**Kick-off: spare fork for the tool rack of stone and glass machining centres**

Customers break tool rack forks in crashes and want a cheap spare. One fork per station holds an ISO40 holder, taper up, between tool changes. We expect to sell 400 a year.

**How it is used**
- The spindle brings the holder in horizontally, releases it and lifts away. Fetching is the reverse. There is no power or air at the rack.
- Holder and tool weigh up to 5 kg. A fork should last a year at 20 changes a day, with some tools parked for months.
- It lives in water and abrasive slurry, without grease.

**Fixed neighbours (mm)**
- ISO 7388-1 size 40 flange: 63.55 diameter; 60° groove, root 56.25 diameter, centre 11.1 below the spindle nose. Flange front 19.1 below the nose, with a 50 diameter neck under it.
- Drive slots 16.1 wide, floors 22.8 and 25 from the axis. The deeper one faces the rack.
- Spindle drive key: 15.9 wide, 8 high, reaching 44.5 from the axis.
- Rack rail: flat underside, six M4 countersunk screws from below, two columns 52 apart, three rows 13.5 apart, front row 88 behind the tool axis. Stations are 125 apart.

**Targets**
- At most 25 mm ahead of the tool axis, moving parts included.
- At least 2 mm below the spindle nose and 0.5 mm clear of its drive key.
- Sag at the tool axis at most 0.6 mm.
- Push-in at most 120 N; pull-out at least 40 N.
- Holder angle kept within 0.5° against 2 N m.
- Mass at most 0.4 kg, because the rack travels.
- In a crash the fork gives way before the rail or spindle.
- Making cost at most 40 euros.

Our small machining shop makes it, with one machinist a shift and at most 2,000 euros for dedicated tooling.

---

## What the holder asks of the fork

There are four separate jobs:

- **Weight:** 5 kg is 50 N, acting 88 mm ahead of the front rack screws.
- **Retention:** the holder must snap in and out under the machine's own travel.
- **Angle:** 2 N m at about 28 mm from the axis is about 70 N sideways.
- **Clearance:** the spindle nose is above, its drive key reaches down beside the flange, and a 50 mm neck may start at the flange front.

Height is tight. Anything reaching further in than the neck must lie between 2 mm and 19.1 mm below the nose. I make the fork 16 mm thick, from 2.6 to 18.6 mm below the nose. That leaves 0.5 mm above the flange front.

## Holding on without power

| Option | Result |
|---|---|
| Pivoted jaws with springs | Two pivots and two springs to buy, fit and keep free of grit without grease. Loses on cost and slurry. |
| One-piece steel fork with spring fingers | The same volume, about 178 cm³, weighs 1.4 kg. Fingers of this shape at 1.2% strain would see over 2,000 MPa. |
| One-piece plastic fork with spring fingers | No pivots, about 0.32 kg with its fittings, and it should break before the machine does. Chosen. |

The body is acetal copolymer in a grade toughened for flexing. It runs wet or dry on steel and does not corrode.

The fingers only retain. Weight goes into a half-round seat with a rib that enters the flange groove. Two rigid horns carry the rib 3 mm past the tool axis, so the weight lies inside the supported arc.

## Sizing the spring fingers

The free gap between the tips is 52.8 mm. A 63.55 mm flange therefore pushes each tip out by (63.55 − 52.8)/2 = 5.4 mm.

Length decides whether plastic survives this. The round end of each slot is centred 48.5 mm behind the axis, which gives a lever of about 58 mm from the tip's contact to the finger root. The leg tapers from 8.1 mm at the root to about 6.5 mm at the knee, which spreads the bending.

I estimate 94 N per finger at full spread, to be tested. At the root that gives 94 × 58 / (16 × 8.1²/6) = 31 MPa, or about 1.2% strain at a modulus of 2,700 MPa. The curve into the slot raises it locally to an estimated 38 MPa, or 1.4%. Acetal snap fits bear about 3.6% if opened only now and then. In pure bending, a finger half as long and just as thick would need about four times the leg strain, 4.6%, which is past even that limit. A year brings 20 × 365 = 7,300 changes, so the 38 MPa must still be checked against the grade's fatigue curve before release.

A 7.5 mm radius eases the finger into the slot's 2.1 mm end radius, so the most stressed edge has no notch.

The tips fold inward at 30° to close behind the flange. Their end faces lie at 30° to the holder's travel and wedge the fingers apart. Folding also keeps the fork short: 19.6 mm ahead of the axis at rest and about 21 mm when spread.

Once the holder is home, each tip still overlaps the rim by 2.9 mm. At an estimated 41 N a finger, acting 23° off square, the pair presses the holder home with 2 × 41 × sin 23° = 32 N.

## Seat, rib and stiffness

The seat is 63.7 mm across, which leaves 0.075 mm a side around the flange. The rib is 56.8 mm across with 60° flanks and a 3 mm land. It reaches 3.4 mm into the groove and clears the root by 0.28 mm, so the rib never bottoms in the groove.

Bending stress from the tool is low. Near the slot ends, counting only the full-thickness strips beside the key plate, it is 50 × 48.5 / (26 × 16²/6) = 2.2 MPa. Stiffness governs instead. I estimate 0.23 mm of sag when new and about twice that after creep. A 10 mm body would sag (16/10)³ = 4.1 times as much, or 0.9 mm when new.

## Keeping the angle, clearing the spindle

A key in the lower end of the drive slot stops the holder turning. An acetal key would be simplest, but grit would wear its flanks and open up the 0.1 mm side clearance. I use a separate 4 mm stainless plate with a 15.9 mm key.

The key's nose stands 23.2 mm from the axis. It clears the deep slot's floor at 22.8 mm, but the shallow slot's floor at 25 mm stops a holder that arrives half a turn out.

Play decides the angle. A 64 mm seat and a 15.8 mm key would let a loose holder shift 0.22 + 0.15 = 0.37 mm at 30.7 mm from the axis, which is 0.7°, and more with the plate off centre. Here the plate's sides are milled together with the key and have 0.05 mm a side in the pocket. Seat, key and plate then add up to 0.075 + 0.1 + 0.05 = 0.225 mm, or 0.42°. That is for a dry body. Acetal that stays wet for months grows by roughly 0.2%, which opens the seat by 0.06 mm a side and the pocket by 0.05 mm: 0.225 + 0.06 + 0.05 = 0.335 mm, or 0.63°. In return the fork must be lined up with the spindle to about 0.05 mm. Further out, the holder rubs and takes more force to push in.

The spindle's drive key uses the upper end of the same slot. An 18 mm wide, 6 mm deep lane in the fork's back gives it 1.05 mm a side and 0.6 mm below. The web left between lane and plate pocket is 6 mm.

Two M5 screws, 34 mm apart, hold the plate. A 70 N side force 14.5 mm ahead of them loads each by about 46 N. They thread straight into 12 mm of acetal, 2.4 diameters, so no inserts are needed.

## Hanging from the rail

The tail follows the rail's six-hole pattern and ends 15 mm behind the last row. Heads sit in 9 mm recesses on conical seats. If the tail pivots on its rear edge, each front screw takes 50 × 130 × 42 / 5,602 = 49 N, where 5,602 mm² is the sum of the six squared screw distances. Tightening to 0.4 N m limits creep under the heads.

## Making 400 a year

A mould would break the tooling limit, and a 16 mm wall would sink. Milling from plate needs no dedicated mould and suits the shop.

| Piece | Material | Process | What it asks of the shape |
|---|---|---|---|
| Body, 1 | Acetal (POM), stress-relieved 20 mm plate | Milled: back in a vise, then key side on a vacuum plate, slots last | Slot ends over 4 mm wide for a 4 mm cutter; lane wider than a 16 mm cutter; round pocket corners |
| Key plate, 1 | Stainless steel 304, 4 mm sheet | Laser cut; countersinks, sides, key and chamfer milled; deburred, brushed, passivated | One thickness, rounded corners, sides and key milled in one clamping |
| Key screw, 2 | Stainless steel 304 | Bought, ISO 10642 M5 × 16 | Standard countersink |

Cutting the slots last keeps the fingers supported while everything else is machined.

## Putting it together

1. Let the body settle, then check flatness and tip gap.
2. Lay the key plate in its pocket, key toward the seat.
3. Drive both screws flush, to 1.5 N m.
4. Snap a master holder in and out, and see that the fingers return.

## Check against the brief

| Target | Verdict |
|---|---|
| 125 mm station pitch | Met: 103 mm wide, under 114 mm with fingers spread |
| At most 25 mm ahead of axis | Met: about 21 mm spread |
| 2 mm below nose | Met: 2.6 mm |
| 0.5 mm from drive key | Met with the groove level with the rib: 0.6 mm below, 1.05 mm a side |
| Sag at most 0.6 mm | To be tested: estimated 0.23 mm new, about 0.46 mm after creep |
| Push-in at most 120 N | To be tested: estimated 95 N with the fork lined up |
| Pull-out at least 40 N | Missed after months with a tool parked: estimated 59 N new, but as little as 30 N then |
| Angle within 0.5° | Missed after months in water: 0.42° at the worst place as drawn, which leaves only 0.04 mm for cutting errors, swelling, wear and the body's give under 2 N m, but about 0.63° once the body has swollen |
| Mass at most 0.4 kg | Met: about 0.32 kg |
| One year at 20 changes a day | Not shown: finger fatigue to be worked out, then tested |
| Water and slurry, no grease | Materials suit it; wear to be tested |
| Gives way first in a crash | To be tested |
| 40 euros | Not costed; served by stock plate, two body set-ups, one laser-cut plate and no inserts; material, machine time and bought work to be priced before release |
| Tooling at most 2,000 euros | Not costed; no mould needed, but the vacuum plate, other fixtures and master holder must be priced |

The main trade-off is creep. With a tool parked for months, the fingers take a set and lose about half their grip, and pull-out may then fall to 59 / 2 = 30 N, below the 40 N asked. The fork is a wear part: replace it when the tips stand 2 mm wider than new or the rib is chipped. The toughened grade is also somewhat softer than the modulus used here, which lowers the finger forces and adds sag. Slurry must be rinsed from the slots and rib.

Two changes come next. Neither is in the model that follows yet, and both hold up the release:

1. Move the finger tips further ahead, by up to the 4 mm that the 25 mm limit leaves, so that a parked flange bends them less and they take less set. Finger thickness must then be worked out anew and tested, for 40 N of pull-out after months parked and no more than 120 N of push-in.
2. Centre the key plate on two dowel pins along the fork's centreline, where swelling does not move them sideways. Seat, swelling and key then add up to 0.075 + 0.06 + 0.1 = 0.235 mm, or 0.44° before any give, to be tested on a soaked fork under 2 N m.

design.py (build123d, millimetres) builds the pieces and their assembly, and ends with product, the parts list, where each made piece names the folder of its shop programs. Its other words: order: each copy with the way it comes from, and how far; show: about six seconds of the product at work; stands: false if it is held, hung or bolted down; mounted: what a wall, door or bench holds; part_of: the larger machine; limbs: a latch, tab or flap that bends as part of its piece; carries: the load of its use; yearly: how many are made in a year; spec: the ratings, loads, sizes and flows of such a product.

FILE: design.py
"""ISO40 tool holder fork: an acetal body with two spring fingers, and a stainless key plate."""
from math import acos, cos, degrees, radians, sin, tan

from build123d import *


# Body and key plate have their origin on the holder's axis, in the key-side face; +y is toward the mouth.
# In use the key side is down: the spindle is above the back, and the key sits in the tool-side end of the drive slot.
WIDTH = 103
THICK = 16  # the back lies 2.6 under the spindle's nose
TAIL = 130  # rear edge behind the axis
TAIL_CORNER = 4
CORNER_R = 2
EDGE = 0.4

# Seat and rib for the ISO 7388-1 (SK40) flange: 63.55 across, 60 degree groove, root 56.25 across,
# groove centre 11.1 and flange front 19.1 from the spindle's nose
FLANGE_R = 63.55 / 2
SEAT_R = 31.85  # close to the flange, as play here lets the holder turn
RIB_R = 28.4
RIB_ANGLE = 60
RIB_LAND = 3  # with a like flank behind it
RIB_CENTRE = 7.5  # from the key side, so that the key stays 0.5 clear of the holder's neck
HORN = 3  # the seat runs on straight past the axis
HORN_R = 0.8
RIB_RISE = (SEAT_R - RIB_R) * tan(radians(RIB_ANGLE / 2))
RIB_FOOT = RIB_LAND / 2 + RIB_RISE  # half its thickness at the seat wall

# Lane in the back for the drive key of a DIN 2079 size 40 spindle: 15.9 wide, 8 high, within 44.5 of the axis
LANE_WIDTH = 18
LANE_DEPTH = 6
LANE_END = 45  # centre of its round end behind the axis

# Spring fingers: they close behind the flange's rim and keep it pressed into the seat
KNEE = 8.5  # outer corner ahead of the axis
TIP_ANGLE = 30
TIP_LENGTH = 24
TIP_WIDTH = 10.5
TIP_R = 2.5
ROOT = 48.5  # centre of the slot's end behind the axis
ROOT_WIDTH = 8.2
ROOT_R = 7.5  # eases the finger into the slot's end, in place of a plain half round, which would be a notch
SLOT = 5
SLOT_END_R = 2.1
SLOT_LEAN = 2  # thins the finger toward its knee
SLOT_KNEE_R = 2.5
TIP_SLOT = 4.5  # between tip and horn

# Rack holes, for the machine's ISO 10642 M4 screws, which draw the back up to the rack; 0.4 N m keeps their seats from creeping
RACK_SPAN = 52
RACK_FIRST = 15
RACK_PITCH = 13.5
RACK_ROWS = 3
RACK_HOLE = 5
RACK_MOUTH = 9
RACK_RECESS = 2  # depth above the conical seat

# Key plate for the ISO 7388-1 drive slot: 16.1 wide, floor 22.8 from the axis
PLATE_WIDTH = 50
PLATE_THICK = 4
PLATE_BACK = 64.5
PLATE_ARC_R = 32.7  # keeps the key's root radii clear of the drive slot's corners
PLATE_CORNER_R = 3
PLATE_POINT_R = 0.5
PLATE_EDGE = 0.3
PLATE_PLAY = 0.15  # behind it, in the pocket
PLATE_SIDE_PLAY = 0.05  # a side, which keeps the key central
KEY_WIDTH = 15.9
KEY_SHOULDER = 27.5
KEY_NOSE = 23.2
KEY_NOSE_WIDTH = 10.5
KEY_R = 0.8

# Key screws, ISO 10642 M5 in stainless A2-70, tightened to 1.5 N m in the acetal
SCREW_SPAN = 34
SCREW_BACK = 42
SCREW_D = 5
SCREW_PITCH = 0.8
SCREW_LENGTH = 16
SCREW_HOLE = 5.8
SCREW_SINK = 11.2
SCREW_HEAD = 9.5
SOCKET = 3
SOCKET_MOUTH = 4.2
SOCKET_DEPTH = 2

TOOL_WEIGHT = 50  # newtons, a holder with its wheel
KEY_FORCE = 70  # newtons, from a spindle that stops off its angle

HANDS = {"left": -1, "right": 1}
RACK_HOLES = [(side * RACK_SPAN / 2, RACK_FIRST + row * RACK_PITCH - TAIL) for side in (-1, 1) for row in range(RACK_ROWS)]
SCREWS = [(side * SCREW_SPAN / 2, -SCREW_BACK) for side in (-1, 1)]


def meet(a, a_way, b, b_way):
    """Where two lines cross."""
    return a + a_way * ((b - a).cross(b_way).Z / a_way.cross(b_way).Z)


# The right finger, its slot and its horn
TIP_WAY = Vector(-cos(radians(TIP_ANGLE)), sin(radians(TIP_ANGLE)))
TIP_UNDER = Vector(-TIP_WAY.Y, TIP_WAY.X)
TIP_FRONT = Vector(WIDTH / 2, KNEE) + TIP_WAY * TIP_LENGTH
TIP_BACK = TIP_FRONT + TIP_UNDER * TIP_WIDTH
SLOT_WAY = Vector(sin(radians(SLOT_LEAN)), cos(radians(SLOT_LEAN)))
HORN_ROOT = Vector(WIDTH / 2 - ROOT_WIDTH - SLOT, -ROOT)
HORN_KNEE = meet(HORN_ROOT, SLOT_WAY, TIP_BACK + TIP_UNDER * TIP_SLOT, TIP_WAY)
HOOK = HORN_KNEE.X + 0.05  # where the tip leaves the leg, just outside the horn
NOSE = TIP_BACK - (TIP_WAY + TIP_UNDER) * TIP_R  # centre of the round that rides on the flange
PIVOT = Vector((WIDTH - ROOT_WIDTH) / 2, -ROOT)


def give(ahead):
    """Degrees that a finger bends on a flange whose centre lies so far ahead of the seat's."""
    reach = NOSE - Vector(0, ahead)
    return round(degrees((FLANGE_R + TIP_R - reach.length) / (PIVOT - NOSE).cross(reach.normalized()).Z), 1)


SPREAD, GRIP = give(NOSE.Y), give(0)  # as the flange passes, and once it is seated


def body_outline():
    """Tail, fingers, slots and horns, before the seat is cut."""
    across = Vector(SLOT_WAY.Y, -SLOT_WAY.X)
    sweep = acos(1 - (SLOT - 2 * SLOT_END_R) / (ROOT_R - SLOT_END_R))
    finger_root = HORN_ROOT + across * SLOT + SLOT_WAY * (ROOT_R - SLOT_END_R) * sin(sweep)
    blend_end = HORN_ROOT + (across * (1 + cos(sweep)) - SLOT_WAY * sin(sweep)) * SLOT_END_R
    finger_knee = meet(finger_root, SLOT_WAY, TIP_BACK, TIP_WAY)
    horn_top = meet(HORN_KNEE, TIP_WAY, Vector(0, HORN), Vector(1, 0))
    with BuildSketch() as outline:
        with BuildLine():
            FilletPolyline((0, -TAIL), (WIDTH / 2 - TAIL_CORNER, -TAIL), (WIDTH / 2, TAIL_CORNER - TAIL), (WIDTH / 2, KNEE),
                           TIP_FRONT, TIP_BACK, finger_knee, finger_root,
                           radius=[CORNER_R, CORNER_R, CORNER_R, TIP_R, TIP_R, SLOT_KNEE_R])
            TangentArc(finger_root, blend_end, tangent=-SLOT_WAY)
            TangentArc(HORN_ROOT, blend_end, tangent=-SLOT_WAY)
            Polyline(HORN_ROOT, HORN_KNEE, horn_top, (0, HORN), (0, -TAIL))
        make_face()
        mirror(about=Plane.YZ)
    return outline.face()


def plate_outline():
    with BuildSketch() as outline:
        with Locations((0, -PLATE_BACK)):
            RectangleRounded(PLATE_WIDTH, PLATE_BACK, PLATE_CORNER_R, align=(Align.CENTER, Align.MIN))
        Circle(PLATE_ARC_R, mode=Mode.SUBTRACT)
        fillet(outline.vertices().group_by(Axis.Y)[-1], PLATE_POINT_R)
        key = [(KEY_WIDTH / 2, -PLATE_ARC_R), (KEY_WIDTH / 2, -KEY_SHOULDER), (KEY_NOSE_WIDTH / 2, -KEY_NOSE)]
        Polygon(*key, *[(-x, y) for x, y in reversed(key)], align=None)
        fillet([v for v in outline.vertices() if abs(v.X) < KEY_WIDTH and v.Y > -PLATE_ARC_R], KEY_R)
    return outline.face()


def make_body():
    with BuildPart() as body:
        extrude(body_outline(), THICK, dir=(0, 0, -1))
        chamfer(body.edges().filter_by(Plane.XY), EDGE)
        # Seat and rib: the flange's section, swept half round and then straight out between the horns
        with BuildSketch(Plane.XZ):
            rib = [(SEAT_R, -RIB_FOOT), (RIB_R, -RIB_LAND / 2), (RIB_R, RIB_LAND / 2), (SEAT_R, RIB_FOOT)]
            Polygon((0, -THICK), (SEAT_R, -THICK), *[(r, z - RIB_CENTRE) for r, z in rib], (SEAT_R, 0), (0, 0), align=None)
        revolve(axis=-Axis.Z, revolution_arc=180, mode=Mode.SUBTRACT)
        extrude(body.faces().filter_by(Axis.Y).sort_by_distance((0, 0, 0))[0], HORN, dir=(0, 1, 0), mode=Mode.SUBTRACT)
        fillet(body.edges().filter_by(Axis.Z).filter_by_position(Axis.Y, HORN / 2, 2 * HORN).sort_by_distance((0, 0, 0))[:2], HORN_R)
        # Pocket for the key plate, open to the seat
        with BuildSketch(), Locations((0, -PLATE_BACK - PLATE_PLAY)):
            RectangleRounded(PLATE_WIDTH + 2 * PLATE_SIDE_PLAY, PLATE_BACK, PLATE_CORNER_R, align=(Align.CENTER, Align.MIN))
        extrude(amount=-PLATE_THICK, mode=Mode.SUBTRACT)
        # Lane for the spindle's drive key, open to the seat
        with BuildSketch(Plane.XY.offset(-THICK)), Locations((0, -LANE_END / 2)):
            SlotCenterToCenter(LANE_END, LANE_WIDTH, rotation=90)
        extrude(amount=LANE_DEPTH, mode=Mode.SUBTRACT)
        with Locations(*SCREWS):
            Hole(SCREW_D / 2)  # M5, tapped through
        with Locations(*RACK_HOLES):
            Hole(RACK_MOUTH / 2, RACK_RECESS)
            with Locations((0, 0, -RACK_RECESS)):
                CounterSinkHole(RACK_HOLE / 2, RACK_MOUTH / 2, counter_sink_angle=90)
    return body.part


def make_key_plate():
    with BuildPart() as plate:
        extrude(plate_outline(), PLATE_THICK, dir=(0, 0, -1))
        chamfer(plate.edges().group_by(Axis.Z)[-1], PLATE_EDGE)
        with Locations(*SCREWS):
            CounterSinkHole(SCREW_HOLE / 2, SCREW_SINK / 2, counter_sink_angle=90)
    return plate.part


def make_key_screw():
    with BuildPart() as screw:
        with BuildSketch(Plane.XZ):
            Polygon((0, -SOCKET_DEPTH), (0, -SCREW_LENGTH), (SCREW_D / 2, -SCREW_LENGTH), (SCREW_D / 2, (SCREW_D - SCREW_SINK) / 2),
                    (SCREW_HEAD / 2, (SCREW_HEAD - SCREW_SINK) / 2), (SCREW_HEAD / 2, 0), (SOCKET_MOUTH / 2, 0), align=None)
        revolve(axis=Axis.Z)
        chamfer(screw.edges().sort_by(Axis.Z)[0], SCREW_PITCH / 2)
        with BuildSketch():
            RegularPolygon(SOCKET / 2, 6, major_radius=False)
        extrude(amount=-SOCKET_DEPTH, mode=Mode.SUBTRACT)
    return screw.part


def limb(name, side, inner, outer, start, **more):
    """A stretch of a finger, which bends outward about the finger's root."""
    x0, x1 = sorted((side * inner, side * outer))
    return {"name": name, "of": "Body-1", "box": [[x0, start, -THICK - 1], [x1, TIP_FRONT.Y, 1]],
            "at": [side * PIVOT.X, THICK / 2, TAIL + PIVOT.Y], "axis": [0, side, 0], "range": [0, SPREAD], **more}


FINGERS = [limb(f"{hand} finger", side, HOOK, WIDTH / 2 + 1, -ROOT) for hand, side in HANDS.items()]
FINGERS += [limb(f"{hand} finger tip", side, TIP_BACK.X, HOOK, HORN + 0.02, after={f"{hand} finger": SPREAD}) for hand, side in HANDS.items()]


if __name__ == "__main__":
    upright = Location((0, 0, TAIL), (90, 0, 0))
    key_screw = make_key_screw()
    assembly = Compound(children=[
        upright * make_body(),  # Body-1
        upright * make_key_plate(),  # Key plate-1
        *[upright * Location(at) * key_screw for at in SCREWS],  # Key screw
    ])

product = {
    "name": "ISO40 tool holder fork",
    "yearly": 400,
    "part_of": "tool rack of a CNC machining centre",
    "pieces": {
        # Stress-relieved plate of acetal copolymer (POM-C) in a grade toughened for flexing
        "Body": {"folder": "body", "material": "acetal (POM)", "finish": "black plastic",
                 "threads": [{"male": False, "d": SCREW_D, "pitch": SCREW_PITCH, "from": [x, y, -PLATE_THICK], "to": [x, y, -THICK]} for x, y in SCREWS]},
        "Key plate": {"folder": "key_plate", "material": "stainless steel 304", "finish": "brushed stainless steel"},
        "Key screw": {"bought": f"ISO10642 M{SCREW_D}x{SCREW_LENGTH}", "material": "stainless steel 304", "finish": "stainless steel"},
    },
    "limbs": FINGERS,
    "order": [
        {"put": ["Body-1"]},
        {"put": ["Key plate-1"], "from": [0, -1, 0], "travel": 10},
        {"put": ["Key screw-1", "Key screw-2"], "from": [0, -1, 0], "travel": 20},
    ],
    "show": [{"move": {finger["name"]: angle for finger in FINGERS}, "seconds": 1.5} for angle in (SPREAD, GRIP, SPREAD, 0)],
    "stands": False,
    "mounted": ["Body-1"],  # only the tail is screwed down, and seat and fingers overhang the rack
    # In use the fork lies flat, key side down, so the tool's weight acts along -y, on the rib.
    "carries": [{"on": ["Body-1"], "newtons": TOOL_WEIGHT, "way": [0, -1, 0]}],
    "spec": {
        "size": [WIDTH, THICK, 150],
        "grams": 320,
        "mates": [["Body-1", "SK40 flange groove", [0, RIB_CENTRE, TAIL], [0, 1, 0]], ["Key plate-1", "SK40 drive slot"],
                  ["Body-1", "SK40 drive key"]],
        "loads": [{"on": "Body-1", "newtons": TOOL_WEIGHT / 2, "way": [0, -1, 0], "at": [side * (RIB_R + SEAT_R) / 2, RIB_CENTRE, TAIL]} for side in (-1, 1)]
        + [{"on": "Key plate-1", "newtons": KEY_FORCE, "way": [1, 0, 0], "at": [-KEY_WIDTH / 2, PLATE_THICK / 2, TAIL - KEY_SHOULDER]}],
    },
}
